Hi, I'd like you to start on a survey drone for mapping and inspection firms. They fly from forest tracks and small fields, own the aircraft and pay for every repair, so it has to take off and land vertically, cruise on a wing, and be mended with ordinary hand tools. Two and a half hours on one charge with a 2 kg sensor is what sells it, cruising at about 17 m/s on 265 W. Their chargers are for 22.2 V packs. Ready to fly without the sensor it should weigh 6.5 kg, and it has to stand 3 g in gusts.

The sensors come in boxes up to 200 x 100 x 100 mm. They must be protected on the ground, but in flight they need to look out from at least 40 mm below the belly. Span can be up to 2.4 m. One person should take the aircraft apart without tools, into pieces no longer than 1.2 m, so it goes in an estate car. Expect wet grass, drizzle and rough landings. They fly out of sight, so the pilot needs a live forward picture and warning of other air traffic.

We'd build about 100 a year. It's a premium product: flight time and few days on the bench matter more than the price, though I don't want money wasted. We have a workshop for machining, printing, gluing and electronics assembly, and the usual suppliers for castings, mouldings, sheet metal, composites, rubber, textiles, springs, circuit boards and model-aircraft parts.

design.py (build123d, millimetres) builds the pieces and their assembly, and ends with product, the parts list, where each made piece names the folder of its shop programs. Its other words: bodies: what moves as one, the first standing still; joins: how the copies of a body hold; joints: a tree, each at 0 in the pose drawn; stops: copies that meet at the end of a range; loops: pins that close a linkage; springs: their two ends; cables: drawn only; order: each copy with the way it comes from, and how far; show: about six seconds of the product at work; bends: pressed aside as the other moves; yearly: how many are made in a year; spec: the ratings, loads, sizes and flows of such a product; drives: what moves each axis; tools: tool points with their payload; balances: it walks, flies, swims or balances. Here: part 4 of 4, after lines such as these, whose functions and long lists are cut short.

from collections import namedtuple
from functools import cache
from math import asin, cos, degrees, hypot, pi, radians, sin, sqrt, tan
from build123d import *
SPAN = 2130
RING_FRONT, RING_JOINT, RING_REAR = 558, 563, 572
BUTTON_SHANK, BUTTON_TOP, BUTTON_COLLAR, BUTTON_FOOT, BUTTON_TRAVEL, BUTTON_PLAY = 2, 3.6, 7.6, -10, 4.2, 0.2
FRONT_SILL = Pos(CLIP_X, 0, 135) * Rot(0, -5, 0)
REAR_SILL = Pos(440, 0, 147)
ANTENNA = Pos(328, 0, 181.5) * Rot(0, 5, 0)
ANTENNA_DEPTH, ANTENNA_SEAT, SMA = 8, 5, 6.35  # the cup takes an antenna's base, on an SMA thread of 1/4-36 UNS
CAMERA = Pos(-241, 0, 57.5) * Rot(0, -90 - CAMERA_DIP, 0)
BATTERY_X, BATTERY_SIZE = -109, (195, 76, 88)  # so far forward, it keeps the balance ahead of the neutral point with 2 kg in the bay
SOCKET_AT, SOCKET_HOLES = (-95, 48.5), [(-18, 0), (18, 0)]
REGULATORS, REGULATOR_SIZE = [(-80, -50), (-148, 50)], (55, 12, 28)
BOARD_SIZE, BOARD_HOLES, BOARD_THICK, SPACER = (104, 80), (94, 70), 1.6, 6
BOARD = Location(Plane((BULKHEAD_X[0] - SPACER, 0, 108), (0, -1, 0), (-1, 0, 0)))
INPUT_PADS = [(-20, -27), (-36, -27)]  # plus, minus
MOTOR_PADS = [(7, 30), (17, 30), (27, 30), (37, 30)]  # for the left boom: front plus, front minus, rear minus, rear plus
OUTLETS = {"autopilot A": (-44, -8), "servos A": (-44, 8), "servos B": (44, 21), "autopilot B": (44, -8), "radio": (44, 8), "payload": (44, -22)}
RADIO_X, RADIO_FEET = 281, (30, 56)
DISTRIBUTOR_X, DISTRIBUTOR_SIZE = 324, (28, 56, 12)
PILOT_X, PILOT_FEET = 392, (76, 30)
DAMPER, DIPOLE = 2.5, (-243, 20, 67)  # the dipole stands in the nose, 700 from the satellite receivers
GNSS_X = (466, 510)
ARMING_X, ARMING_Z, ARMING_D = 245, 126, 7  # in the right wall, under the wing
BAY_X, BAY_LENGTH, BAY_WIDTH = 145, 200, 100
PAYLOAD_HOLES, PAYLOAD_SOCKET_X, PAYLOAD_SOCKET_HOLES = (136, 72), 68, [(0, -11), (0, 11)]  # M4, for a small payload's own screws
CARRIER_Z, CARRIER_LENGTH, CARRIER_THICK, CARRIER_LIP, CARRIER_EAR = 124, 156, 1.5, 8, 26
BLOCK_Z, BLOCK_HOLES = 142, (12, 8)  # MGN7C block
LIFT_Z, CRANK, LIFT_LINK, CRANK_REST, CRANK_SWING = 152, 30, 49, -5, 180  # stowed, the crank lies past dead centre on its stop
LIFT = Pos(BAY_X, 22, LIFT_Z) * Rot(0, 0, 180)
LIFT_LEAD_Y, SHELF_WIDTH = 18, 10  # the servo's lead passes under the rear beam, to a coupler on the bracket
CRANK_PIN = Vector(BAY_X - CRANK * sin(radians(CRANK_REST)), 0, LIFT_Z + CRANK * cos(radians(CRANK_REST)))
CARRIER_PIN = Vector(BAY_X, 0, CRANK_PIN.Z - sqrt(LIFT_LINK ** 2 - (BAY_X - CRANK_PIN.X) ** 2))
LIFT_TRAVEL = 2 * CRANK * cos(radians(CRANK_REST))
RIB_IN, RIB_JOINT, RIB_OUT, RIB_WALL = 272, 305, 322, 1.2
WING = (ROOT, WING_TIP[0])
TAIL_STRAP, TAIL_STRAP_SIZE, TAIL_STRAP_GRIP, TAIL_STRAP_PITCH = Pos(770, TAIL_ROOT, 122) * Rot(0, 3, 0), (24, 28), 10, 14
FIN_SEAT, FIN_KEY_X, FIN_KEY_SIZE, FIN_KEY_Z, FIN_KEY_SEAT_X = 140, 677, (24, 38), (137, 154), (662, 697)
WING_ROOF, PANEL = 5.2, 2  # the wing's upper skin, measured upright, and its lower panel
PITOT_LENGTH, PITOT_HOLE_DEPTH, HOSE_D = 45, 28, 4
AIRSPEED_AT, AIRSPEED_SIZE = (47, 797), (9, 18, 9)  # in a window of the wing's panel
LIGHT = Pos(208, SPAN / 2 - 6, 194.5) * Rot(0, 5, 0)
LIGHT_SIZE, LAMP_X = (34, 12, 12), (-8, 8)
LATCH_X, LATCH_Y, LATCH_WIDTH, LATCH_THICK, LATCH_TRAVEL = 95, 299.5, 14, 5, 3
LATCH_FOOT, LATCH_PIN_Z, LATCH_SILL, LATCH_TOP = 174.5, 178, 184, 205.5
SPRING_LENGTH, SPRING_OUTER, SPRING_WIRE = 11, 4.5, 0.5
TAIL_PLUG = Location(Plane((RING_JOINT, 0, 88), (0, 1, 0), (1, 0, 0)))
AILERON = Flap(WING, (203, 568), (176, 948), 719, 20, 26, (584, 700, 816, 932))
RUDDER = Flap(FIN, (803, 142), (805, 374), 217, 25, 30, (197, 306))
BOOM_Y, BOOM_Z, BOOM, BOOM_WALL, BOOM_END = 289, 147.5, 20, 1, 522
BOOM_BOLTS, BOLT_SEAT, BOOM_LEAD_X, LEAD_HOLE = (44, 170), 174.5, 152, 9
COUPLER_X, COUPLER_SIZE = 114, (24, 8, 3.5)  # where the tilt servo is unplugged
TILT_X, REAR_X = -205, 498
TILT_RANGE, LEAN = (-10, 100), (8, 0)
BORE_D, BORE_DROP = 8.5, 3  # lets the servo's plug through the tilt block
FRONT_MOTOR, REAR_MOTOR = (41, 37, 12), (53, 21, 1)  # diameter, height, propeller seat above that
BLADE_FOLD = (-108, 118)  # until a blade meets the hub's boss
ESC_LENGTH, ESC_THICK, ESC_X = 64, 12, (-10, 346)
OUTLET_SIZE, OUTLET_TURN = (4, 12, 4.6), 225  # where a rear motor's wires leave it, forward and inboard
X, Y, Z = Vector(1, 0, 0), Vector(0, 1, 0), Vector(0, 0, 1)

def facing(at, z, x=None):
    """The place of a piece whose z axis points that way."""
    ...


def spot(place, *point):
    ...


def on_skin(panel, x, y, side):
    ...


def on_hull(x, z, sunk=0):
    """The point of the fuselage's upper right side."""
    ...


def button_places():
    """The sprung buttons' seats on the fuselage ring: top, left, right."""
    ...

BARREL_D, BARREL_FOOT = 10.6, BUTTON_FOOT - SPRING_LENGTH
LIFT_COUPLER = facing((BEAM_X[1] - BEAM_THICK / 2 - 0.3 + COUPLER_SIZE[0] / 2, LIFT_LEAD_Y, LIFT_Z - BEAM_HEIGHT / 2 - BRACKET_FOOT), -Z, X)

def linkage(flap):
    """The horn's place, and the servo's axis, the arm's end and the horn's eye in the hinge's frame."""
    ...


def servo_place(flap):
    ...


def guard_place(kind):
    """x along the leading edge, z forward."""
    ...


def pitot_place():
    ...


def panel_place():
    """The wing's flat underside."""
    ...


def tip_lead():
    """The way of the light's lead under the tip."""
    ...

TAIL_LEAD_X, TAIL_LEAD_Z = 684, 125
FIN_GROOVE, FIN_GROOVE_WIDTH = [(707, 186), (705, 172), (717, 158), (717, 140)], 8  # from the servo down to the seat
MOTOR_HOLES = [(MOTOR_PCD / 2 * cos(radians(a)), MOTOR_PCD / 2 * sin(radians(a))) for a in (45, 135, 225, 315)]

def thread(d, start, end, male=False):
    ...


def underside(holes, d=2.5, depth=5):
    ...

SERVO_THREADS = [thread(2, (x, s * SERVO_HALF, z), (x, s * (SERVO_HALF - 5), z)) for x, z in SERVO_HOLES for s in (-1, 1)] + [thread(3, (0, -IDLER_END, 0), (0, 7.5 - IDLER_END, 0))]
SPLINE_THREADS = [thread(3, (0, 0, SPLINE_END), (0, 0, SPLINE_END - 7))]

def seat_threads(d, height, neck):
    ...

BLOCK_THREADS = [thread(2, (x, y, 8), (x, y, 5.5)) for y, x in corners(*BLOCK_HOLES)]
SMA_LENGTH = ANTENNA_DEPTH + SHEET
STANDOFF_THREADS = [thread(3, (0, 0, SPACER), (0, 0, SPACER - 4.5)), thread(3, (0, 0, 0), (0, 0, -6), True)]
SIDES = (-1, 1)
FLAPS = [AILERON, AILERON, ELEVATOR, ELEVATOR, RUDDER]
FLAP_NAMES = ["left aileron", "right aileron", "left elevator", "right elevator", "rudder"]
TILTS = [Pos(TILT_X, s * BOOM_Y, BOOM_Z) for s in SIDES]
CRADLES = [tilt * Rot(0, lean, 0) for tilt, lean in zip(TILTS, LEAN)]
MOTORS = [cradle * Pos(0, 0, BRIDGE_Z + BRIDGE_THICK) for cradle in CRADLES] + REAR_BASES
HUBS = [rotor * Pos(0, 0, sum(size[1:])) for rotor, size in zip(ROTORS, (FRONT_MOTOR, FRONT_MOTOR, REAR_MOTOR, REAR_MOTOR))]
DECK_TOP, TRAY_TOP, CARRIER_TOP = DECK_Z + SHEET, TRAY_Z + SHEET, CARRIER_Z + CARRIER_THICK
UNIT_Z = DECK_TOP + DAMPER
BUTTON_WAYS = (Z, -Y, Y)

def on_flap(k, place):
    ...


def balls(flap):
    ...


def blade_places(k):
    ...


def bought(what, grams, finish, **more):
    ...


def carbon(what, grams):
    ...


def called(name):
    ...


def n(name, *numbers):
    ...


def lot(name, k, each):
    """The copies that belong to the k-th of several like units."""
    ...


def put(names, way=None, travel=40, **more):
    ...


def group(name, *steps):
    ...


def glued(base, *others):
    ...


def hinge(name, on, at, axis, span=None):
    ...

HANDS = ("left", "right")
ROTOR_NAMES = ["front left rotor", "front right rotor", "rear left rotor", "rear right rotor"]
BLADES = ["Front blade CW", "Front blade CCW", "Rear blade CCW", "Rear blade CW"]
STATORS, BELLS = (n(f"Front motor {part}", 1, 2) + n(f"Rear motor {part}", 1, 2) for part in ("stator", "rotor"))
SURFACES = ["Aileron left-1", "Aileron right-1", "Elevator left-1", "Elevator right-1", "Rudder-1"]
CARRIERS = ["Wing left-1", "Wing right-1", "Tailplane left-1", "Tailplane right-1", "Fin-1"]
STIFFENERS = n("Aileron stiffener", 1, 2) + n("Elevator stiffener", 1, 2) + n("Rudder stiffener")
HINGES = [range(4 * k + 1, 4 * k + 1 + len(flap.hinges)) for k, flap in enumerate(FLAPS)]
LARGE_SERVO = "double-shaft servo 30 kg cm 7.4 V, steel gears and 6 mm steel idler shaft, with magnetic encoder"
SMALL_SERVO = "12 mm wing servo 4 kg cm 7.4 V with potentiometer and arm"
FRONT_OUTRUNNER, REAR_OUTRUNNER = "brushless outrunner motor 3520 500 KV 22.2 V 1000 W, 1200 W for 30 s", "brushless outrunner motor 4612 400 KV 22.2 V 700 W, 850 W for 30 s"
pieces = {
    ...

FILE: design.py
    "Payload pin": bought("self-clinching pilot pin 4 x 10", 1.2, "stainless steel", material="stainless steel 304"),
    "Payload pad": bought("self-adhesive rubber washer 12 x 5.5 x 2", 0.2, "black rubber", material="rubber EPDM"),
    "Thumb screw": bought("low self-clinching captive panel screw M4 with knurled, cross-recessed head, spring and locking patch", 5, "blackened steel"),
    "Ring pad": bought("self-adhesive sponge rubber pad 8 x 3", 0.1, "black rubber", material="foam"),
    "Hatch magnet": {"bought": "MAGNET 6x2", "finish": "nickel"},
    "Tip lamp": {"bought": "LED 3", "finish": "clear"}, "Lamp resistor": bought("resistor 180 ohm 0.25 W", 0.1, "#c8b48c plastic"),
    "Main spar": carbon("carbon tube 12 x 10 x 760", 40.5), "Rear spar": carbon("carbon tube 10 x 8 x 260", 11.2),
    "Main spar sleeve": carbon("telescoping carbon tube 14 x 12.1 x 602", 36), "Rear spar sleeve": carbon("carbon tube 13 x 11 x 602", 34),
    "Fin spar sleeve": carbon("telescoping carbon tube 8 x 6.1 x 34", 1), "Boom": carbon("square carbon tube 20 x 20 x 1 x 686, cut and drilled", 78),
    "Tail tube": carbon("carbon tube 12 x 10 x 201", 11), "Tailplane spar": carbon("carbon tube 6 x 4 x 524", 13), "Fin spar": carbon("carbon tube 6 x 4 x 260", 6),
    "Aileron stiffener": carbon("carbon rod 2 x 364", 2), "Elevator stiffener": carbon("carbon rod 2 x 182", 1), "Rudder stiffener": carbon("carbon rod 2 x 215", 1),
    "Battery": bought("6S lithium-ion battery 22.2 V 30 Ah 666 Wh with protection and thermistor", 2600, "#30343a plastic"),
    "Battery strap": bought("hook-and-loop strap 20 mm", 6, "black plastic", material="fabric"),
    "Battery socket": bought("keyed battery panel socket 150 A, 250 A for 30 s", 18, "yellow plastic", threads=underside(SOCKET_HOLES)),
    "Battery plug": bought("keyed anti-spark battery plug 150 A, 250 A for 30 s", 18, "yellow plastic"),
    "Boom sleeve": bought("aluminium spacer 6 x 4.2 x 19", 0.7, "aluminium", material="aluminium 6061-T6"),
    "Base sleeve": bought("aluminium spacer 5 x 3.2 x 19", 0.6, "aluminium", material="aluminium 6061-T6"),
    "Top plate sleeve": bought("aluminium spacer 4 x 2.7 x 19", 0.4, "aluminium", material="aluminium 6061-T6"),
    "Boom grommet": bought("slit cable grommet for a 9 mm hole", 0.3, "black rubber", material="rubber EPDM"),
    "Lead sleeve": bought("slit rubber cable bush for an 8.5 mm hole", 0.5, "black rubber", material="rubber EPDM"),
    "Servo coupler": bought("keyed 3-pin servo lead coupler 5 A with catch", 1, "black plastic"),
    "Board spacer": bought("aluminium hexagon standoff M3 x 6, male and female", 0.5, "aluminium", material="aluminium 6061-T6", threads=STANDOFF_THREADS),
    "Autopilot": bought("autopilot 5 V 3 W with three inertial units, two CAN ports and ADS-B receiver", 75, "orange plastic"),
    "Radio": bought("encrypted control, telemetry and video radio 12 V 6 W", 70, "#50555a plastic"),
    "Damping pad": bought("double-sided adhesive foam pad 12 x 12 x 2.5", 0.1, "grey plastic", material="foam"),
    "Antenna": bought("dipole antenna 2.4 GHz with adhesive foot", 3, "black plastic"),
    "Satellite receiver": bought("GNSS receiver with compass 5 V 0.5 W", 22, "black plastic"),
    "Servo regulator": bought("switching regulator 22.2 V to 7.4 V 15 A", 32, "#8a1c1c plastic"),
    "Servo distributor": bought("servo power distributor 7.4 V 30 A with two diode-coupled inputs, bus input and a fuse for each outlet", 22, "black plastic"),
    "Arming button": bought("arming push button with lamp", 3, "red plastic"),
    "Pilot camera": bought("19 mm camera 12 V 1 W", 9, "black plastic"),
    "Antenna socket": bought("sealed SMA bulkhead socket", 3, "nickel", threads=[thread(SMA, (0, 0, 0), (0, 0, SMA_LENGTH), True)]),
    "Antenna nut": bought("nut 1/4-36 UNS for an SMA socket", 0.3, "nickel", threads=[thread(SMA, (0, 0, 0), (0, 0, 1.6))]),
    "Airspeed sensor": bought("differential pressure sensor 5 V 0.3 W with CAN output", 3, "black plastic"),
    "Pitot tube": bought("pitot-static probe 3 x 45", 2, "stainless steel", material="stainless steel 304"),
    "Payload socket": bought("keyed payload connector 12 V 2 A with data and video", 4, "black plastic", threads=underside(PAYLOAD_SOCKET_HOLES)),
    "Joint socket": bought("9-pin blind-mate socket, gold-plated, whose insert floats 0.5", 5, "black plastic"),
    "Joint plug": bought("9-pin blind-mate plug, gold-plated", 5, "black plastic"),
    "Fin socket": bought("3-pin blind-mate socket 3 A, gold-plated, whose insert floats 0.5", 1, "black plastic"),
    "Fin plug": bought("3-pin blind-mate plug 3 A, gold-plated", 1, "black plastic"),
    "Front speed controller": bought("brushless speed controller 6S 60 A with bullet plugs", 50, "black plastic"),
    "Rear speed controller": bought("brushless speed controller 6S 40 A with bullet plugs", 35, "black plastic"),
    "Controller tape": bought("cloth tape 18 mm, round boom and controller", 1, "#1c1c1c plastic", material="fabric"),
    "Wire tape": bought("cloth tape 18 mm, round boom and wires", 1, "#1c1c1c plastic", material="fabric"),
    "Large servo": bought(LARGE_SERVO, 56, "black plastic", threads=SERVO_THREADS),
    "Large servo shaft": bought(LARGE_SERVO, 5, "steel", threads=SPLINE_THREADS),
    "Surface servo": bought(SMALL_SERVO, 18, "black plastic"), "Surface servo arm": bought(SMALL_SERVO, 1, "black plastic"),
    "Front motor stator": bought(FRONT_OUTRUNNER, 125, "black paint", threads=underside(MOTOR_HOLES, 3, 6)),
    "Front motor rotor": bought(FRONT_OUTRUNNER, 80, "black paint", threads=seat_threads(*FRONT_MOTOR)),
    "Rear motor stator": bought(REAR_OUTRUNNER, 95, "black paint", threads=underside(MOTOR_HOLES, 3, 6)),
    "Rear motor rotor": bought(REAR_OUTRUNNER, 55, "black paint", threads=seat_threads(*REAR_MOTOR)),
    "Lift rail": bought("MGN7 stainless profile rail 100 mm", 22, "steel"),
    "Lift rail block": bought("MGN7C ball bearing rail block with wipers and ball retainer", 10, "steel", threads=BLOCK_THREADS),
    "Hinge fork": bought("pinned nylon hinge point 3 mm", 0.1, "white plastic", material="PA6"), "Hinge tongue": bought("pinned nylon hinge point 3 mm", 0.1, "white plastic", material="PA6"),
    "Link ball": bought("M2 ball link", 0.3, "brass"), "Link socket": bought("M2 ball link", 0.3, "black plastic", threads=[thread(2, (16, 0, 0), (8, 0, 0))]),
}

bodies = {"frame": ["Fuselage left-1"],
          "lift crank": ["Large servo shaft-3", "Lift crank-1", "Pivot washer-3", *n("Pivot screw", 3), "Link bush-1", *n("Link screw", 1), "Washer-5"],
          "lift link": ["Lift link-1"], "avionics hatch": ["Avionics hatch-1", *lot("Hatch catch", 0, 4)],
          "payload lift": ["Payload carrier-1", "Carrier lug-1", "Payload socket-1", "Link bush-2", *n("Link screw", 2), "Washer-6", *n("Lift rail block", 1, 2),
                           *lot("Block screw", 0, 8), *lot("Block washer", 0, 8), *n("Lug screw", 1, 2), *lot("Payload nut", 0, 4), *lot("Payload pad", 0, 4),
                           *n("Payload pin", 1, 2), *n("Thumb screw", 1, 2), *n("Socket screw", 3, 4)]}
# The avionics hatch snaps into its rim and lifts off; it has no magnets, for the compasses lie under it
joints = [{"name": "avionics hatch", "type": "slide", "on": "frame", "moves": "avionics hatch", "at": list(REAR_SILL.position), "axis": [0, 0, 1], "range": [0, 80], "loose": True},
          hinge("lift crank", "frame", LIFT.position, -Y, [0, CRANK_SWING]), hinge("lift link", "lift crank", CRANK_PIN, Y),
          {"name": "payload lift", "type": "slide", "on": "frame", "moves": "payload lift", "at": [BAY_X, 0, BLOCK_Z], "axis": [0, 0, -1], "range": [0, LIFT_TRAVEL], "lifted": True}]
loops = [{"between": ["lift link", "payload lift"], "at": list(CARRIER_PIN), "axis": [0, 1, 0]}]
drives = [{"joint": "lift crank", "by": ["Large servo-3", "Large servo shaft-3"], "rated": 1.5, "peak": 2.9, "speed": 330}]
stops, springs = [{"joint": "lift crank", "at": 0, "between": ["Lift crank-1", "Lift bracket-1"]}], []
bends = [[catch, "Avionics hatch rim-1"] for catch in lot("Hatch catch", 0, 4)]
joins = [*glued("Fuselage right-1", "Fuselage left-1", "Side frame-2"), *glued("Fuselage left-1", "Side frame-1"),
         *(join for half in ("Fuselage left-1", "Fuselage right-1") for join in glued(
             half, "Battery tray-1", "Avionics deck-1", "Battery hatch rim-1", "Avionics hatch rim-1", "Fuselage ring-1", "Antenna seat-1", "Pilot camera-1",
             "Front bulkhead-1", "Rear bulkhead-1")),
         *(join for frame in n("Side frame", 1, 2) for join in glued(frame, "Front bulkhead-1", "Rear bulkhead-1", "Battery tray-1", "Main spar sleeve-1", "Rear spar sleeve-1")),
         *glued("Side frame-1", *n("Bay film", 1, 2)), *glued("Side frame-2", *n("Bay film", 3, 4)), *glued("Front bulkhead-1", "Bay film-5"),
         *([pressed, f"Side frame-{k + 1}", "press"] for k in range(2) for pressed in lot("Rail nut", k, 4)),
         *([insert, f"Lift beam-{k + 1}", "press"] for k in range(2) for insert in lot("Beam insert", k, 2)),

         # Receivers, dipole, radio, autopilot, distributor and regulators stick on double-sided tape, and are peeled off to be changed
         *glued("Avionics deck-1", "Rear bulkhead-1", *n("Satellite receiver", 1, 2), "Servo distributor-1", *lot("Damping pad", 0, 8)),
         *glued("Radio-1", *lot("Damping pad", 0, 4)), *glued("Autopilot-1", *lot("Damping pad", 1, 4)), *glued("Battery tray-1", *n("Servo regulator", 1, 2)),
         *glued("Fuselage right-1", "Arming button-1", "Antenna-1"),
         *glued("Battery hatch rim-1", *n("Hatch magnet", 1, 2)), *glued("Battery hatch-1", *n("Hatch magnet", 3, 4), *n("Hatch clip", 1, 2), "Hatch bow-1"),
         *glued("Hatch bow-1", *n("Hatch clip", 1, 2)), *glued("Avionics hatch-1", *lot("Hatch catch", 0, 4)),
         *([f"Hatch magnet-{k}", f"Hatch magnet-{k + 2}", "magnet"] for k in (1, 2)),
         *([clip, "Battery hatch rim-1", "snap"] for clip in n("Hatch clip", 1, 2)),
         *([strap, "Battery-1", "tie"] for strap in n("Battery strap", 1, 2)), *glued("Battery tray-1", *n("Battery strap", 1, 2)),  # the straps close by hook and loop
         ["Battery plug-1", "Battery socket-1", "press"],  # its sprung contacts hold it, and a hand pulls it out
         *([clinch, "Payload carrier-1", "press"] for clinch in lot("Payload nut", 0, 4) + n("Payload pin", 1, 2) + n("Thumb screw", 1, 2)),  # the sheet flows into the groove of each shank
         *glued("Payload carrier-1", *lot("Payload pad", 0, 4)), *glued("Lift bracket-1", "Servo coupler-3"),
         *glued("Fuselage ring-1", *n("Button cap", 1, 2, 3), *n("Ring pad", 1, 2, 3), "Joint socket-3"),
         *glued("Tail ring-1", "Joint plug-3", "Tail tube-1"), *glued("Tail cone right-1", "Tail cone left-1"),
         # The tailplanes are screwed to the cone, and come off with it; the fin pulls out of its sleeve when its key is pinched
         *(join for half in ("Tail cone left-1", "Tail cone right-1") for join in glued(half, "Tail ring-1", "Tail tube-1", "Tailplane spar-1", "Fin spar sleeve-1", "Fin key seat-1")),
         *glued("Fin-1", "Fin spar-1", "Fin guard-1", "Fin key-1"), ["Fin key-1", "Fin key seat-1", "snap"],
         *glued("Fin key-1", "Fin plug-1"), *glued("Fin key seat-1", "Fin socket-1")]


def tilt_steps(k):
    screws, up = lot("Plate screw", k, 10), Plane(CRADLES[k]).z_dir
    return [
        put([f"Large servo-{k + 1}", f"Large servo shaft-{k + 1}"]), put(f"Tilt side plate-{2 * k + 1}", -Y), put(lot("Servo screw", 2 * k, 4), -Y),
        group(f"tilt block {k + 1}", put(f"Tilt block-{k + 1}"), put(f"Lead sleeve-{k + 1}", -X)), put(f"@tilt block {k + 1}", Y), put(f"Tilt cross plate-{k + 1}", Y), put(screws[:4], -Y),
        put(f"Tilt side plate-{2 * k + 2}", Y), put(lot("Servo screw", 2 * k + 1, 4) + screws[4:8], Y),
        put(f"Tilt drive arm-{k + 1}", Y), put(f"Pivot washer-{k + 1}", Y), put(n("Pivot screw", k + 1), Y),
        group(f"front motor {k + 1}", put([STATORS[k], BELLS[k]]), put(f"Tilt bridge-{k + 1}", -up), put(lot("Motor screw", k, 4), -up)),
        put(f"@front motor {k + 1}", up, 60), put(lot("Arm screw", 2 * k + 1, 2), Y),
        group(f"idler {k + 1}", put(f"Tilt idler arm-{k + 1}"), put([f"Idler bearing inner-{k + 1}", f"Idler bearing outer-{k + 1}"], -Y)), put(f"@idler {k + 1}", -Y),
        put(lot("Arm screw", 2 * k, 2), -Y), put(f"Pivot washer-{k + 4}", -Y), put(n("Pivot screw", k + 4), -Y)]


def boom_steps(k):
    screws, inboard = lot("Plate screw", k, 10), Y * -SIDES[k]
    return [put(f"Boom-{k + 1}"), put(lot("Boom sleeve", k, 2) + lot("Base sleeve", k, 2) + n("Top plate sleeve", k + 1), -Z),
            group(f"tilt unit {k + 1}", *tilt_steps(k)), put(f"@tilt unit {k + 1}", -X), put([f"Boom grommet-{k + 1}", f"Servo coupler-{k + 1}"], inboard),
            put(f"Tilt top plate-{k + 1}", Z), put(screws[8:] + n("Top plate bolt", k + 1), Z, 60), put(f"Top plate washer-{k + 1}", -Z), put(f"Top plate nut-{k + 1}", -Z),
            put(f"Wire clip-{k + 1}", inboard), put(f"Clip screw-{k + 1}", Z),
            group(f"rear motor {k + 1}", put([STATORS[k + 2], BELLS[k + 2]]), put(f"Rear motor base-{k + 1}", -Z), put(lot("Motor screw", k + 2, 4), -Z)), put(f"@rear motor {k + 1}", Z),
            put(lot("Washer", k, 2), -Z), put(lot("Base bolt", k, 2), -Z), put([f"Front speed controller-{k + 1}", f"Rear speed controller-{k + 1}"], inboard),
            put(lot("Controller tape", k, 3) + lot("Wire tape", k, 4), in_place="wound")]


def flap_steps(k):
    """Builds a control surface, hinges it and links it to its servo."""
    frame = linkage(FLAPS[k]).frame
    aft, side, up = (spot(on_flap(k, frame * facing((0, 0, 0), way)), 0, 0, 1) - on_flap(k, frame).position for way in (X, Y, Z))
    name = FLAP_NAMES[k]
    return [group(name, put(SURFACES[k]), put(STIFFENERS[k], -up), put(f"Control horn-{k + 1}", -up), put(f"Horn back plate-{k + 1}", up), put(lot("Horn screw", k, 3), -up),
                  *(put([f"Hinge fork-{h}", f"Hinge tongue-{h}"], -aft) for h in HINGES[k])),
            put(f"@{name}", aft, 90), put([f"Surface servo-{k + 1}", f"Surface servo arm-{k + 1}"], -up),
            group(f"{name} pushrod", put(f"Pushrod-{k + 1}"), *(put(f"Pushrod nut-{2 * k + j + 1}", -Plane(on_flap(k, ball)).x_dir, 20) for j, ball in enumerate(balls(FLAPS[k]))),
                  *(put([f"Link ball-{2 * k + j + 1}", f"Link socket-{2 * k + j + 1}"], -Plane(on_flap(k, ball)).x_dir, 20) for j, ball in enumerate(balls(FLAPS[k])))),
            put(f"@{name} pushrod", side, 20), put(lot("Ball stud", k, 2), side, 20), put(lot("Ball nut", k, 2), -side, 10)]


def rotor_steps(k):
    parts = (f"Propeller hub-{k + 1}", lot("Hub screw", k, 2) + lot("Blade bush", k, 2), n(BLADES[k], 1, 2), lot("Blade washer", k, 2), f"Propeller cap-{k + 1}", lot("Blade screw", k, 2))
    return [put(part, Plane(HUBS[k]).z_dir) for part in parts]


def frame_steps(k):
    out = Y * SIDES[k]
    return [put(f"Side frame-{k + 1}"), put(lot("Rail nut", k, 4) + lot("Bay film", k, 2), out), put(f"Lift rail-{k + 1}", -out), put(lot("Rail screw", k, 4), -out)]


def lift_steps():
    """The whole lift is built on the bench, and goes up through the bay as one."""
    return [put("Payload carrier-1"), put(lot("Payload nut", 0, 4) + n("Payload pin", 1, 2), Z), put(lot("Payload pad", 0, 4), -Z),
            *(step for k, s in enumerate(SIDES) for step in (
                put([f"Thumb screw-{k + 1}", f"Lift rail block-{k + 1}"], Y * s), put(lot("Block washer", k, 4), Y * -s), put(lot("Block screw", k, 4), Y * -s))),
            put("Payload socket-1", Z), put(n("Socket screw", 3, 4), -Z),
            group("lift drive", put("Lift bracket-1"), put(["Large servo-3", "Large servo shaft-3"], -Z), put("Servo coupler-3", -Z), put(lot("Servo screw", 4, 4), Y), put(lot("Servo screw", 5, 4), -Y),
                  put("Lift crank-1", -Y, 60), put("Pivot washer-3", -Y, 60), put(n("Pivot screw", 3), -Y, 60), put("Link bush-1", -Y), put("Lift link-1", -Y),
                  put("Link bush-2", Y, 60), put("Carrier lug-1", Y, 60), put(n("Washer", 5, 6), -Y), put(n("Link screw", 1, 2), -Y)),
            put("@lift drive", Z), put(n("Lug screw", 1, 2), -Z)]


def ahead_of(kind, k):
    return Plane(on_flap(k, guard_place(kind))).z_dir


def wing_steps(k):
    hand, out = HANDS[k], Y * SIDES[k]
    return [put(f"Wing {hand}-1"), put([f"Main spar-{k + 1}", f"Rear spar-{k + 1}"], -Z),
            # The probe goes in with its hoses on, which are drawn out through the panel's window and pushed onto the sensor
            group(f"{hand} probe", put(f"Pitot holder-{k + 1}"), put(f"Pitot tube-{k + 1}", -X, 60)), put(f"@{hand} probe", -X),
            put(f"Wing panel-{k + 1}", -Z), put(f"Airspeed sensor-{k + 1}", -Plane(on_flap(k, panel_place())).z_dir),
            group(f"{hand} root rib", put(f"Root rib {hand}-1"), put(f"Joint plug-{k + 1}", -out)), put(f"@{hand} root rib", -out, 220),
            put(f"Wing guard {hand}-1", ahead_of("wing", k)),
            group(f"{hand} light", put(f"Light housing-{k + 1}"), put(lot("Tip lamp", k, 2), -out), put(f"Lamp resistor-{k + 1}", -out)), put(f"@{hand} light", out), *flap_steps(k)]


for k, hand in enumerate(HANDS):
    tilt, latch, rib = f"{hand} tilt", f"{hand} wing latch", f"Boom rib {hand}-1"
    bodies[tilt] = [STATORS[k], *(f"{called(name)}-{k + 1}" for name in ("Large servo shaft", "Tilt drive arm", "Tilt idler arm", "Tilt bridge", "Idler bearing outer", "Pivot washer", "Pivot screw")),
                    *lot("Arm screw", k, 4), *lot("Motor screw", k, 4)]
    bodies[latch] = [f"Wing latch-{k + 1}"]
    seat = Vector(LATCH_X, SIDES[k] * LATCH_Y, LATCH_FOOT)
    joints += [{**hinge(tilt, "frame", TILTS[k].position, -Y, [end + LEAN[k] for end in TILT_RANGE]), "lifted": True},
               {"name": latch, "type": "slide", "on": "frame", "moves": latch, "at": list(seat), "axis": [0, 0, -1], "range": [0, LATCH_TRAVEL]}]
    stops += [{"joint": latch, "at": at, "between": [f"Wing latch-{k + 1}", f"Latch pin-{k + 1}"]} for at in (0, LATCH_TRAVEL)]
    springs.append({"copy": f"Latch spring-{k + 1}", "from": ["frame", list(seat - Z * SPRING_LENGTH)], "to": [latch, list(seat)]})
    drives.append({"joint": tilt, "by": [f"Large servo-{k + 1}", f"Large servo shaft-{k + 1}"], "rated": 1.5, "peak": 2.9, "speed": 330})
    joins += [*glued(f"Fuselage {hand}-1", rib, f"Belly skid-{k + 1}", "Belly pad-1"), *glued(rib, "Main spar sleeve-1", "Rear spar sleeve-1", f"Joint socket-{k + 1}", f"Latch pin-{k + 1}"),
              # Controllers and coupler stick on double-sided tape, the former under their cloth tapes
              *glued(f"Boom-{k + 1}", f"Front speed controller-{k + 1}", f"Rear speed controller-{k + 1}", f"Servo coupler-{k + 1}", *lot("Boom sleeve", k, 2), *lot("Base sleeve", k, 2), f"Top plate sleeve-{k + 1}"),
              [f"Boom grommet-{k + 1}", f"Boom-{k + 1}", "snap"], [f"Lead sleeve-{k + 1}", f"Tilt block-{k + 1}", "press"], *([f"Lamp resistor-{k + 1}", led, "solder"] for led in lot("Tip lamp", k, 2)),
              *glued(f"Boom-{k + 1}", *lot("Controller tape", k, 3), *lot("Wire tape", k, 4)), *glued(f"Tilt idler arm-{k + 1}", f"Idler bearing outer-{k + 1}"),
              *glued(f"Wing {hand}-1", f"Root rib {hand}-1", f"Wing guard {hand}-1", *(f"{name}-{k + 1}" for name in ("Main spar", "Rear spar", "Wing panel", "Pitot holder", "Light housing"))),
              *glued(f"Root rib {hand}-1", f"Main spar-{k + 1}", f"Rear spar-{k + 1}", f"Joint plug-{k + 1}"), *glued(f"Wing panel-{k + 1}", f"Airspeed sensor-{k + 1}"),
              *glued(f"Pitot holder-{k + 1}", f"Pitot tube-{k + 1}"), *glued(f"Light housing-{k + 1}", *lot("Tip lamp", k, 2)),
              *glued(f"Tail cone {hand}-1", f"Tailplane anchor-{2 * k + 1}"), *glued(f"Tailplane {hand}-1", f"Tailplane anchor-{2 * k + 2}", f"Tailplane guard {hand}-1")]

for k, (name, button, way) in enumerate(zip(("top tail button", "left tail button", "right tail button"), button_places(), BUTTON_WAYS)):
    copy = f"Tail button-{k + 1}"
    bodies[name] = [copy]
    joints.append({"name": name, "type": "slide", "on": "frame", "moves": name, "at": list(button.position), "axis": list(-way), "range": [0, BUTTON_TRAVEL]})
    stops += [{"joint": name, "at": at, "between": [copy, other]} for at, other in ((0, "Fuselage ring-1"), (BUTTON_TRAVEL, f"Button cap-{k + 1}"))]
    springs.append({"copy": f"Latch spring-{k + 3}", "from": ["frame", list(spot(button, 0, 0, BARREL_FOOT))], "to": [name, list(spot(button, 0, 0, BUTTON_FOOT))]})

for k, name in enumerate(ROTOR_NAMES):
    bodies[name] = [BELLS[k], f"Propeller hub-{k + 1}", f"Propeller cap-{k + 1}", *(copy for part in ("Hub screw", "Blade bush", "Blade washer", "Blade screw") for copy in lot(part, k, 2))]
    joints.append(hinge(name, f"{HANDS[k]} tilt" if k < 2 else "frame", MOTORS[k].position, Plane(MOTORS[k]).z_dir))
    drives.append({"joint": name, "by": [STATORS[k], BELLS[k]], **({"rated": 0.6, "peak": 0.95, "speed": 9000 * 6} if k < 2 else {"rated": 0.55, "peak": 0.8, "speed": 7500 * 6})})
    # The blades fold on their bushes, against the drag of a wave washer; their spin pulls them straight
    for copy, washer, place in zip(n(BLADES[k], 1, 2), lot("Blade washer", k, 2), blade_places(k)):
        fold = f"{name} blade {copy[-1]}"
        bodies[fold] = [copy]
        joints.append({**hinge(fold, name, place.position, Plane(place).z_dir * (1 if BLADES[k].endswith("CCW") else -1), list(BLADE_FOLD)), "holds_by": [washer, copy]})

for k, (flap, name) in enumerate(zip(FLAPS, FLAP_NAMES)):
    link = linkage(flap)
    axis = Plane(on_flap(k, link.frame)).y_dir
    near, far = (on_flap(k, ball).position for ball in balls(flap))
    bodies[name] = [SURFACES[k], STIFFENERS[k], f"Control horn-{k + 1}", f"Horn back plate-{k + 1}", *lot("Horn screw", k, 3), *n("Hinge tongue", *HINGES[k]),
                    *(f"{called(part)}-{2 * k + 2}" for part in ("Link ball", "Ball stud", "Ball nut"))]
    bodies[f"{name} servo"] = [f"Surface servo arm-{k + 1}", *(f"{called(part)}-{2 * k + 1}" for part in ("Link ball", "Ball stud", "Ball nut"))]
    bodies[f"{name} pushrod"] = [f"Pushrod-{k + 1}", *lot("Link socket", k, 2), *lot("Pushrod nut", k, 2)]
    joints += [hinge(name, "frame", on_flap(k, link.frame).position, axis, [-flap.throw, flap.throw]),
               hinge(f"{name} servo", "frame", on_flap(k, servo_place(flap)).position, axis, [-flap.swing, flap.swing]), hinge(f"{name} pushrod", f"{name} servo", near, axis)]
    loops.append({"between": [f"{name} pushrod", name], "at": list(far), "axis": list(axis)})
    drives.append({"joint": f"{name} servo", "by": [f"Surface servo-{k + 1}", f"Surface servo arm-{k + 1}"], "rated": 0.2, "peak": 0.4, "speed": 460})
    # The servo is bedded in hot-melt glue, and is prised out of its open pocket to be changed
    joins += [*glued(CARRIERS[k], f"Surface servo-{k + 1}", *n("Hinge fork", *HINGES[k])), *glued(SURFACES[k], STIFFENERS[k], *n("Hinge tongue", *HINGES[k]))]

order = [
    *(group(f"{hand} frame", *frame_steps(k)) for k, hand in enumerate(HANDS)),
    *(group(f"beam {k + 1}", put(f"Lift beam-{k + 1}"), put(lot("Beam insert", k, 2), -Z)) for k in range(2)),
    group("front bulkhead", put("Front bulkhead-1"), put("Bay film-5", X), put(lot("Board spacer", 0, 4), -X), put(lot("Board nut", 0, 4), X), put("Power board-1", -X), put(lot("Board screw", 0, 4), -X)),
    group("tray", put("Battery tray-1"), put(["Battery socket-1", *n("Servo regulator", 1, 2), *n("Battery stop", 1, 2)], Z), put(n("Socket screw", 1, 2) + lot("Stop screw", 0, 4), -Z)),
    group("deck", put("Avionics deck-1"), put("Rear bulkhead-1", -X)),
    put("@left frame"), put("@beam 1", Y), put("@beam 2", Y), put(lot("Beam screw", 0, 4), -Y),
    put("@front bulkhead", Y, 130), put("@tray", Y, 130), put("@deck", Y, 130), put("@right frame", Y), put(lot("Beam screw", 1, 4), Y),
    put(["Main spar sleeve-1", "Rear spar sleeve-1"], Y, 400), put("Fuselage left-1", -Y, 330),
    group("front rim", put("Battery hatch rim-1"), put(n("Hatch magnet", 1, 2), Plane(FRONT_SILL).z_dir)), put("@front rim", Plane(FRONT_SILL).z_dir, 90),
    put("Avionics hatch rim-1", Z, 60), put("Pilot camera-1", Y, 120), put("Fuselage right-1", Y, 330), put("Arming button-1", Y),
    group("lift", *lift_steps()), put("@lift", -Z, 190), put(lot("Bracket screw", 0, 4), -Z, 150),
    put("Antenna-1", path=[[0, 0, 1], [15, 0, 0], [0, 0, 120]]),
    group("radio", put("Radio-1"), put(lot("Damping pad", 0, 4), -Z)), put("@radio", path=[[0, 0, 5], [140, 0, 0], [0, 0, 100]]),
    put("Servo distributor-1", path=[[0, 0, 5], [90, 0, 0], [0, 0, 100]]),
    group("autopilot", put("Autopilot-1"), put(lot("Damping pad", 1, 4), -Z)), put("@autopilot", path=[[0, 0, 2], [25, 0, 0], [0, 0, 100]]),
    put("Satellite receiver-2", path=[[0, 0, 2], [-30, 0, 0], [0, 0, 100]]), put("Satellite receiver-1", Z, 100), put("Antenna seat-1", Plane(ANTENNA).z_dir),
    group("antenna base", put("Antenna plate-1"), put("Antenna socket-1", -Plane(ANTENNA).z_dir), put("Antenna nut-1", Plane(ANTENNA).z_dir)),
    put("@antenna base", Plane(ANTENNA).z_dir), put(lot("Antenna screw", 0, 4), Plane(ANTENNA).z_dir),
    put([*n("Belly skid", 1, 2), "Belly pad-1"], -Z),
    group("fuselage ring", put("Fuselage ring-1"), put(["Joint socket-3", *n("Ring pad", 1, 2, 3)], X),
          *(put(copy, path=[list(way * -reach), [-40, 0, 0]]) for k, way in enumerate(BUTTON_WAYS)
            for copy, reach in ((f"Tail button-{k + 1}", 25), (f"Latch spring-{k + 3}", 12), (f"Button cap-{k + 1}", 8)))),
    put("@fuselage ring", X, 60)]
for k, hand in enumerate(HANDS):
    out = Y * SIDES[k]
    order += [group(f"{hand} boom rib", put(f"Boom rib {hand}-1"), put(f"Latch spring-{k + 1}", Z, 50), put(f"Wing latch-{k + 1}", Z), put([f"Latch pin-{k + 1}", f"Joint socket-{k + 1}"], out)),
              put(f"@{hand} boom rib", out, 60), group(f"{hand} boom", *boom_steps(k)), put(f"@{hand} boom", -Z, 110),
              put(lot("Boom washer", k + 2, 2), Z), put(lot("Boom bolt", k, 2), Z, 90), put(lot("Boom washer", k, 2), -Z), put(lot("Boom nut", k, 2), -Z),
              group(f"{hand} wing", *wing_steps(k)), put(f"@{hand} wing", out, 210, aside={f"Wing latch-{k + 1}": [0, 0, -LATCH_TRAVEL]})]
order += [
    group("tail", put("Tail ring-1"), put(["Tail tube-1", "Joint plug-3"], -X, 220), put("Tail cone left-1", -Y, 90),
          group("fin seat", put("Fin key seat-1"), put("Fin socket-1", -Z)), put("@fin seat", Y, 90), put("Tail cone right-1", Y, 90), put("Fin spar sleeve-1", Z, 60), put("Tailplane spar-1", Y, 330),
          group("fin", put("Fin-1"), group("fin key", put("Fin key-1"), put("Fin plug-1", Z)), put("@fin key", -Z), put("Fin spar-1", -Z, 250), put("Fin guard-1", ahead_of("fin", 4)), *flap_steps(4)), put("@fin", Z, 60),
          *(step for k, hand in enumerate(HANDS) for step in (
              put(f"Tailplane anchor-{2 * k + 1}", Plane(TAIL_STRAP).z_dir),
              group(f"{hand} tailplane", put(f"Tailplane {hand}-1"), put(f"Tailplane anchor-{2 * k + 2}", Plane(TAIL_STRAP).z_dir), put(f"Tailplane guard {hand}-1", ahead_of("tail", k)),
                    *flap_steps(k + 2)), put(f"@{hand} tailplane", Y * SIDES[k], 230),
              put(f"Tailplane strap-{k + 1}", -Plane(TAIL_STRAP).z_dir), put(lot("Tailplane screw", k, 4), -Plane(TAIL_STRAP).z_dir)))),
    put("@tail", X, 60, aside={f"Tail button-{k + 1}": list(way * -BUTTON_TRAVEL) for k, way in enumerate(BUTTON_WAYS)}),  # the tabs' ramps press the buttons in
    *(step for k in range(4) for step in rotor_steps(k)),
    put("Battery-1", path=[[0, 0, 30], [-28, 0, 0], [0, 0, 150]]), put(n("Battery strap", 1, 2), in_place="tied"), put("Battery plug-1", Z, 120),
    group("battery hatch", put("Battery hatch-1"), put("Hatch bow-1", -Plane(FRONT_SILL).z_dir, 70), put(n("Hatch magnet", 3, 4) + n("Hatch clip", 1, 2), -Plane(FRONT_SILL).z_dir)),
    put("@battery hatch", Z, 70),
    group("avionics hatch", put("Avionics hatch-1"), put(lot("Hatch catch", 0, 4), -Z)), put("@avionics hatch", Z)]


def lead(d, colour, *way):
    """A cable in straight runs between corners, which it rounds; a corner may be (body, point)."""
    on = [p[0] if isinstance(p, tuple) and isinstance(p[0], str) else "frame" for p in way]
    points = [Vector(p[1] if body != "frame" else p) for p, body in zip(way, on)]
    runs = [b - a for a, b in zip(points, points[1:])]
    halves = [0, *(tan(radians(u.get_angle(v)) / 2) for u, v in zip(runs, runs[1:])), 0]
    widest = [run.length / max(a + b, 0.001) for run, a, b in zip(runs, halves, halves[1:])]
    through = [(on[0], points[0], runs[0])]
    for k in range(1, len(runs)):
        cut = halves[k] * min(6 * d, 0.98 * widest[k - 1], 0.98 * widest[k])
        through += [(on[k], points[k] + run.normalized() * sign * cut, run) for run, sign in ((runs[k - 1], -1), (runs[k], 1))]
    through.append((on[-1], points[-1], runs[-1]))
    return {"d": d, "finish": f"{colour} rubber", "through": [[body, [round(v, 2) for v in p], [round(v, 3) for v in run.normalized()]] for body, p, run in through]}


def leads(d, colour, *way):
    """The same cable on the right and on the left."""
    return [lead(d, colour, *way), lead(d, colour, *[(x, -y, z) for x, y, z in way])]


def pad(at, out=0):
    return spot(BOARD, *at, BOARD_THICK + out)


def motor_feeds():
    """From the board over the front bulkhead, through the centre wing and down beside the boom."""
    feeds = []
    for (x, y), colour, lane, end, z in zip(MOTOR_PADS, ("red", "black", "black", "red"), (102, 97, 118, 113), (0, 0, 1, 1), (144, 151, 142.5, 139.2)):
        start, bend, rear = pad((-x, y)), pad((-x, y), 13), 2 * end - 1
        feeds += leads(3.2, colour, start, bend, (bend.X, x, 161), (75, x, 164), (lane, x + 6, 175), (lane, 238, 175), (lane, 262, 160), (lane + rear * 8, ESC_Y, z), (ESC_X[end] - rear * ESC_LENGTH / 2, ESC_Y, z))
    return feeds


def phase_wires():
    wires = []
    for k in (-1, 0, 1):
        z, taped = BOOM_Z + 3.4 * k, BOOM_Y - BOOM / 2 - 1.7
        front, rear = ESC_X[0] - ESC_LENGTH / 2, ESC_X[1] + ESC_LENGTH / 2
        wires += leads(3, "black", (rear, ESC_Y, z), (rear + 8, ESC_Y, z), (rear + 22, taped, z), (448, taped, z), (458 + 2 * k, ESC_Y - 6, z + 2),
                       *(spot(MOTORS[3] * Rot(0, 0, OUTLET_TURN), REAR_MOTOR[0] / 2 + OUTLET_SIZE[0] + out, 3.4 * k, 4) for out in (13, 0)))
        for side, cradle, hand in zip(SIDES, CRADLES, HANDS):
            boom = [(x, side * y, z) for x, y in ((front, ESC_Y), (front - 8, ESC_Y), (front - 22, taped), (-152, taped), (-184 - 3 * k, 249))]
            loop = [(f"{hand} tilt", spot(cradle, 3.4 * k, -side * y, up)) for y, up in ((45, 10), (42, 31.5), (FRONT_MOTOR[0] / 2, 31.5))]
            wires.append(lead(3, "black", *boom, *loop))
    return wires


def over_lift(y, lane):
    """Forward over the radio and the payload lift, into the centre wing."""
    return [(290, y, 133), (243, y, 135), (207, y, 181), (lane, y, 181), (lane, 70, 179)]


def from_autopilot(y, lane):
    return [(352, y / 2, UNIT_Z + 17), (352, y / 2, 132), *over_lift(y, lane)]


def from_distributor(x, y, lane):
    return [(x, DISTRIBUTOR_SIDE, 103), (x, y + 4, 103), (x, y + 4, 133), *over_lift(y, lane)]


def to_payload(y):
    """Through the rear bulkhead, with an arch for the lift's stroke."""
    socket = BAY_X + PAYLOAD_SOCKET_X
    return [(242, y, 137), (242, y, 174), *(("payload lift", (socket, y, z)) for z in (174, CARRIER_TOP + 8))]


def beside_frame(outlet, z):
    """From the board out through the side frame, and aft between frame and foam."""
    start, bend = pad(OUTLETS[outlet]), pad(OUTLETS[outlet], 22)
    side = 1 if start.Y > 0 else -1
    return [start, bend, (bend.X, side * 69, start.Z), (90, side * 71, z), (290, side * 68, z)]


def in_wing(x, y):
    return on_skin(WING, x, y, -1) + Z * (PANEL + 2)


def from_wing_plug(x, lane):
    return [(x, RIB_JOINT + 8, 178), (x, 338, 178), in_wing(lane, 400)]


def servo_inlet(flap, x, out):
    return spot(servo_place(flap), x, 0, -34 - out)


LEAD = 3  # a sheathed lead of several cores
ESC_Y = BOOM_Y - BOOM / 2 - ESC_THICK / 2
PILOT_SIDE, PILOT_Z = 22.5, UNIT_Z + 7
BATTERY_TOP, PLUG_TOP, SOCKET_END = TRAY_TOP + BATTERY_SIZE[2], TRAY_TOP + 38, SOCKET_AT[0] + 14
TAIL_Z, REGULATOR_TOP = TAIL_PLUG.position.Z, TRAY_TOP + REGULATOR_SIZE[2]
DISTRIBUTOR_SIDE, DISTRIBUTOR_TOP = DISTRIBUTOR_SIZE[1] / 2, DECK_TOP + DISTRIBUTOR_SIZE[2]
COUPLER_Y = BOOM_Y - BOOM / 2 - COUPLER_SIZE[2] / 2
LIFT_LEAD_Z = LIFT_COUPLER.position.Z - COUPLER_SIZE[2] / 2

#   22.2 V, 55 A in hover, 77 A with the payload and 178 A for seconds, 10 AWG: four 14 AWG pairs to the speed controllers
#     (in front 51 A of 60, 1130 W; behind 35 A of 40, 780 W), three phases from each to its motor
#   7.4 V, 15 A, twice, fused, from the servo regulators by 14 AWG pairs to the servo distributor; either alone bears the 14 A of all servos at stall. Each outlet has its own fuse:
#     2 tilt servos and the lift servo (3 A each at stall), 5 surface servos (1 A each at stall), and in each wing tip two lamps and a resistor in series
#   5 V, 1.5 A, twice, fused, from the power board: autopilot with current and voltage signals; through it satellite receivers and arming button,
#     and by a four-core lead from each of its two CAN ports, through a wing's socket and plug, an airspeed sensor
#   12 V, 1.5 A, twice, fused, from the power board: radio and pilot's camera, with a video lead between them; payload socket
# The autopilot's outputs drive the four controllers and, over a bus to the distributor, the eight servos, whose angle sensors are inside them; the arming button switches these outputs off.
# The payload socket has a data lead from the autopilot (trigger, shutter feedback, serial control) and a video lead to the radio.
# A wing joint's nine pins: 7.4 V, return and aileron signal, and the lamps' pair, from the distributor; 5 V, return, CAN high and CAN low from the autopilot.
# The radio feeds the dipole in the nose, and the socket on the back for a second, jointed antenna.
# The elevator servos plug into extensions in the cone, through bores of 9; the rudder's lead parts at the fin's seat, in a plug that mates as the fin goes on.
# The lift servo's lead stays with the lift, and is unplugged at the coupler on its bracket. The small plugs at the leads' ends aren't drawn
cables = [
    *(lead(5, colour, (x, 16, BATTERY_TOP), (x, 16, 161), (x, SOCKET_AT[1], 161), (x, SOCKET_AT[1], PLUG_TOP)) for colour, x in (("red", SOCKET_AT[0] - 6), ("black", SOCKET_AT[0] + 6))),
    *(lead(5, colour, (SOCKET_END, SOCKET_AT[1], z), (-12, SOCKET_AT[1], z), pad(at, 12), pad(at)) for colour, at, z in zip(("red", "black"), INPUT_PADS, (65.2, 71))),
    *motor_feeds(), *phase_wires(),
    *leads(LEAD, "black", *from_autopilot(24, 108), (108, 244, 179), (108, 262, 160), (96, ESC_Y - 3.5, 147.5), (ESC_X[0] + ESC_LENGTH / 2 - 1.4, ESC_Y - 3.5, 147.5)),
    *leads(LEAD, "black", *from_autopilot(29, 123), (123, 244, 179), (123, 262, 160), (134, ESC_Y - 3.5, 142.5), (ESC_X[1] - ESC_LENGTH / 2 + 1.4, ESC_Y - 3.5, 142.5)),
    *leads(LEAD, "black", *from_distributor(315, 34, 93), (93, 190, 179), (84, 246, 179), (84, 262, 157), (89, COUPLER_Y, BOOM_Z), (COUPLER_X - COUPLER_SIZE[0] / 2, COUPLER_Y, BOOM_Z)),
    *leads(LEAD, "black", (COUPLER_X + COUPLER_SIZE[0] / 2, COUPLER_Y, BOOM_Z), (130.2, COUPLER_Y, BOOM_Z), (138.8, 267, BOOM_Z), (BOOM_LEAD_X, 267, BOOM_Z), (BOOM_LEAD_X, BOOM_Y + 5.3, BOOM_Z),
           (BOOM_LEAD_X - 11, BOOM_Y + 5.3, BOOM_Z), (-116, BOOM_Y + 5.2, BOOM_Z), (-138, BOOM_Y, BOOM_Z - BORE_DROP), (TILT_X + 30, BOOM_Y, BOOM_Z - BORE_DROP)),
    *leads(4, "black", *from_distributor(323, 45, 137), (137, RIB_JOINT - 10, 178)),
    *leads(LEAD, "black", *from_autopilot(39, 130), (130, 256, 179), (121, 280, 178), (121, RIB_JOINT - 10, 178)),
    *leads(LEAD, "black", *from_wing_plug(137, 88), in_wing(88, 600), servo_inlet(AILERON, -12, 30), servo_inlet(AILERON, -12, 0)),
    *leads(LEAD, "black", *from_wing_plug(121, 80), in_wing(80, 816), in_wing(AIRSPEED_AT[0], 816), in_wing(AIRSPEED_AT[0], AIRSPEED_AT[1] + 9)),
    *(cable for colour, s, x in zip(("red", "black"), SIDES, LAMP_X) for cable in leads(
        1, colour, *from_wing_plug(130 + s, 84 + 0.6 * s), in_wing(84 + 0.6 * s, 860), tip_lead()[0] + Vector(0.6 * s, -20, 0), *(p + X * 0.6 * s for p in tip_lead()[:-1]),
        *([spot(LIGHT, -7.5, -3.5, -3), spot(LIGHT, 4, -3.5, -2)] if s > 0 else [spot(LIGHT, -9, -4, -3)]), spot(LIGHT, x - 1, -3.5, -0.3))),
    # Two hoses, for total and static pressure
    *leads(HOSE_D, "clear", spot(pitot_place(), 0, 0, -6), spot(pitot_place(), 0, 0, -18.4), (spot(pitot_place(), 0, 0, -18.4).X, AIRSPEED_AT[1] - 9, spot(pitot_place()).Z - 1)),
    lead(4, "black", (330, -22, DISTRIBUTOR_TOP), (330, -22, 123), (365, -33, 120), (420, -33, 118), (420, -33, 85), (500, -10, TAIL_Z), (535, 0, TAIL_Z), (RING_JOINT - 10, 0, TAIL_Z)),
    *leads(LEAD, "black", (RING_JOINT + 8, 9, TAIL_Z), (600, 9, TAIL_Z), (TAIL_LEAD_X, 20, TAIL_LEAD_Z), (TAIL_LEAD_X, 58, TAIL_LEAD_Z), (697.5, 72, TAIL_LEAD_Z - 2)),
    lead(LEAD, "black", (RING_JOINT + 8, 0, TAIL_Z), (600, 0, TAIL_Z), (630, -16, 112), (652, -12, 126), (FIN_KEY_X, 0, 126), (FIN_KEY_X, 0, FIN_KEY_Z[0])),
    lead(LEAD, "black", (FIN_KEY_X, 0, FIN_KEY_Z[1]), (FIN_KEY_X, 0, 164), (FIN_GROOVE[0][0], 1, 164), (FIN_GROOVE[0][0], 1, RUDDER.horn - 33.2)),
    *(lead(LEAD, "black", *beside_frame(outlet, PILOT_Z), (362, s * 45, PILOT_Z), (362, s * PILOT_SIDE, PILOT_Z)) for outlet, s in (("autopilot A", 1), ("autopilot B", -1))),
    lead(LEAD, "black", *beside_frame("radio", 111)[:-1], (RADIO_X, -66, 109), (RADIO_X, -35, 109)),
    *(lead(4, "red", pad(OUTLETS[outlet]), pad(OUTLETS[outlet], 28), (-35, y * 1.1, 112), (x + 15, y * 1.1, 108), (x + 15, y, REGULATOR_TOP))
      for outlet, (x, y) in zip(("servos B", "servos A"), REGULATORS)),
    *(lead(5, "red", (x, y, REGULATOR_TOP), (x, y * 1.1, 102), (x + 35, s * 68, 118), (60, s * 71, 118), (290, s * 69, 118), (333, s * 66, 101), (333, s * DISTRIBUTOR_SIDE, 101))
      for s, (x, y) in zip(SIDES, REGULATORS)),
    lead(LEAD, "black", (350, 4, UNIT_Z + 17), (350, 4, 126), (331, 4, 126), (331, 4, DISTRIBUTOR_TOP)),
    lead(LEAD, "black", (318, 9, DISTRIBUTOR_TOP), (318, 9, LIFT_LEAD_Z), (270, LIFT_LEAD_Y, LIFT_LEAD_Z), (LIFT_COUPLER.position.X + COUPLER_SIZE[0] / 2, LIFT_LEAD_Y, LIFT_LEAD_Z)),
    lead(LEAD, "black", *((x, LIFT_LEAD_Y, z) for x, z in ((LIFT_COUPLER.position.X - COUPLER_SIZE[0] / 2, LIFT_LEAD_Z), (BAY_X + 21, LIFT_LEAD_Z), (BAY_X + 15, LIFT_Z - 7), (BAY_X + 10, LIFT_Z - 7)))),
    lead(LEAD, "black", (352, -5, UNIT_Z + 17), (352, -5, 137), (290, -5, 137), (276, 0, 137), *to_payload(0)),
    lead(LEAD, "black", (RADIO_X - 8, 5, UNIT_Z + 18), (RADIO_X - 8, 5, 137), *to_payload(5)),
    lead(LEAD, "black", *beside_frame("payload", 88)[:-1], (250, -74, 98), (270, -62, 140), (270, -5, 139), *to_payload(-5)),
    lead(LEAD, "black", pad(OUTLETS["radio"]) - Z * 2.5, (0, -44, 113.5), (-40, -48, 98), (-140, -48, 95), (-218, -48, 88), (-218, -5, 88), spot(CAMERA, 0, -5, -23), spot(CAMERA, 0, -5, -11.9)),
    lead(LEAD, "black", (RADIO_X - 12, -35, 103), (RADIO_X - 12, -65, 103), (250, -68, 78), (14, -68, 78), (2, -46, 88), (-130, -44, 88), (-214, -44, 92), (-218, 3, 92), spot(CAMERA, 0, 3, -23), spot(CAMERA, 0, 3, -11.9)),
    lead(2, "black", (RADIO_X, 35, 103), (RADIO_X, 64, 103), (262, 65, 80), (0, 66, 78), (-110, 64, 86), (-185, 62, 88), (-218, 34, 69), Vector(DIPOLE) + (8, 0, 2)),

    lead(2.5, "black", (RADIO_X + 14, 0, UNIT_Z + 18), (RADIO_X + 14, 0, 140), spot(ANTENNA, 0, 0, -34), spot(ANTENNA, 0, 0, -SMA_LENGTH - 10)),
    *(lead(LEAD, "black", (430, y, UNIT_Z + 17), (430, y, 127), (x, y, 127), (x, y, DECK_TOP + 12)) for x, y in zip(GNSS_X, (-8, 8))),
    lead(LEAD, "black", on_hull(ARMING_X, ARMING_Z, 9.6), (ARMING_X, 64, ARMING_Z), (300, 64, ARMING_Z), (350, 46, ARMING_Z), (380, 35, ARMING_Z), (380, 35, PILOT_Z), (380, PILOT_SIDE, PILOT_Z)),
    lead(LEAD, "black", (PILOT_X - 47.5, -2, 112), (RADIO_X + 22.5, -2, 112)),
]


def flown(seconds, front, rear, **more):
    turns = {name: way * 360 * count for name, way, count in zip(ROTOR_NAMES, (-1, 1, 1, -1), (front, front, rear, rear))}
    return {"move": {**turns, **{name.replace("_", " "): value for name, value in more.items()}}, "seconds": seconds, "steady": True}


def steered(way):
    return {f"{name}_servo": way * hand * (flap.swing - 3) for name, flap, hand in zip(FLAP_NAMES, FLAPS, (1, 1, -1, 1, 1))}


show = [flown(1, 2, 2),  # hover
        flown(1.5, 5, 4, left_tilt=90 + LEAN[0], right_tilt=90 + LEAN[1]),  # transition
        flown(1, 7, 4, lift_crank=CRANK_SWING, **steered(1)),  # cruise, with the payload lowered
        flown(0.8, 9, 4, **steered(-1)),
        flown(0.7, 11, 4, lift_crank=0, **steered(0)),
        flown(1.5, 14, 6, left_tilt=0, right_tilt=0)]  # back to hover

product = {
    "name": "Tilt-rotor VTOL fixed-wing survey drone",
    "yearly": 100,
    "pieces": pieces, "bodies": bodies, "joins": joins, "joints": joints, "loops": loops, "stops": stops, "springs": springs, "bends": bends, "drives": drives,
    "tools": [{"on": "Payload carrier-1", "at": [BAY_X, 0, CARRIER_Z], "payload_kg": 2}],
    "balances": True,
    "cables": cables,
    "order": order,
    "show": show,
    "spec": {"grams": 6500, "size": [None, SPAN, None], "volts": 22.2, "watts": 265, "run_hours": 2.5},
}
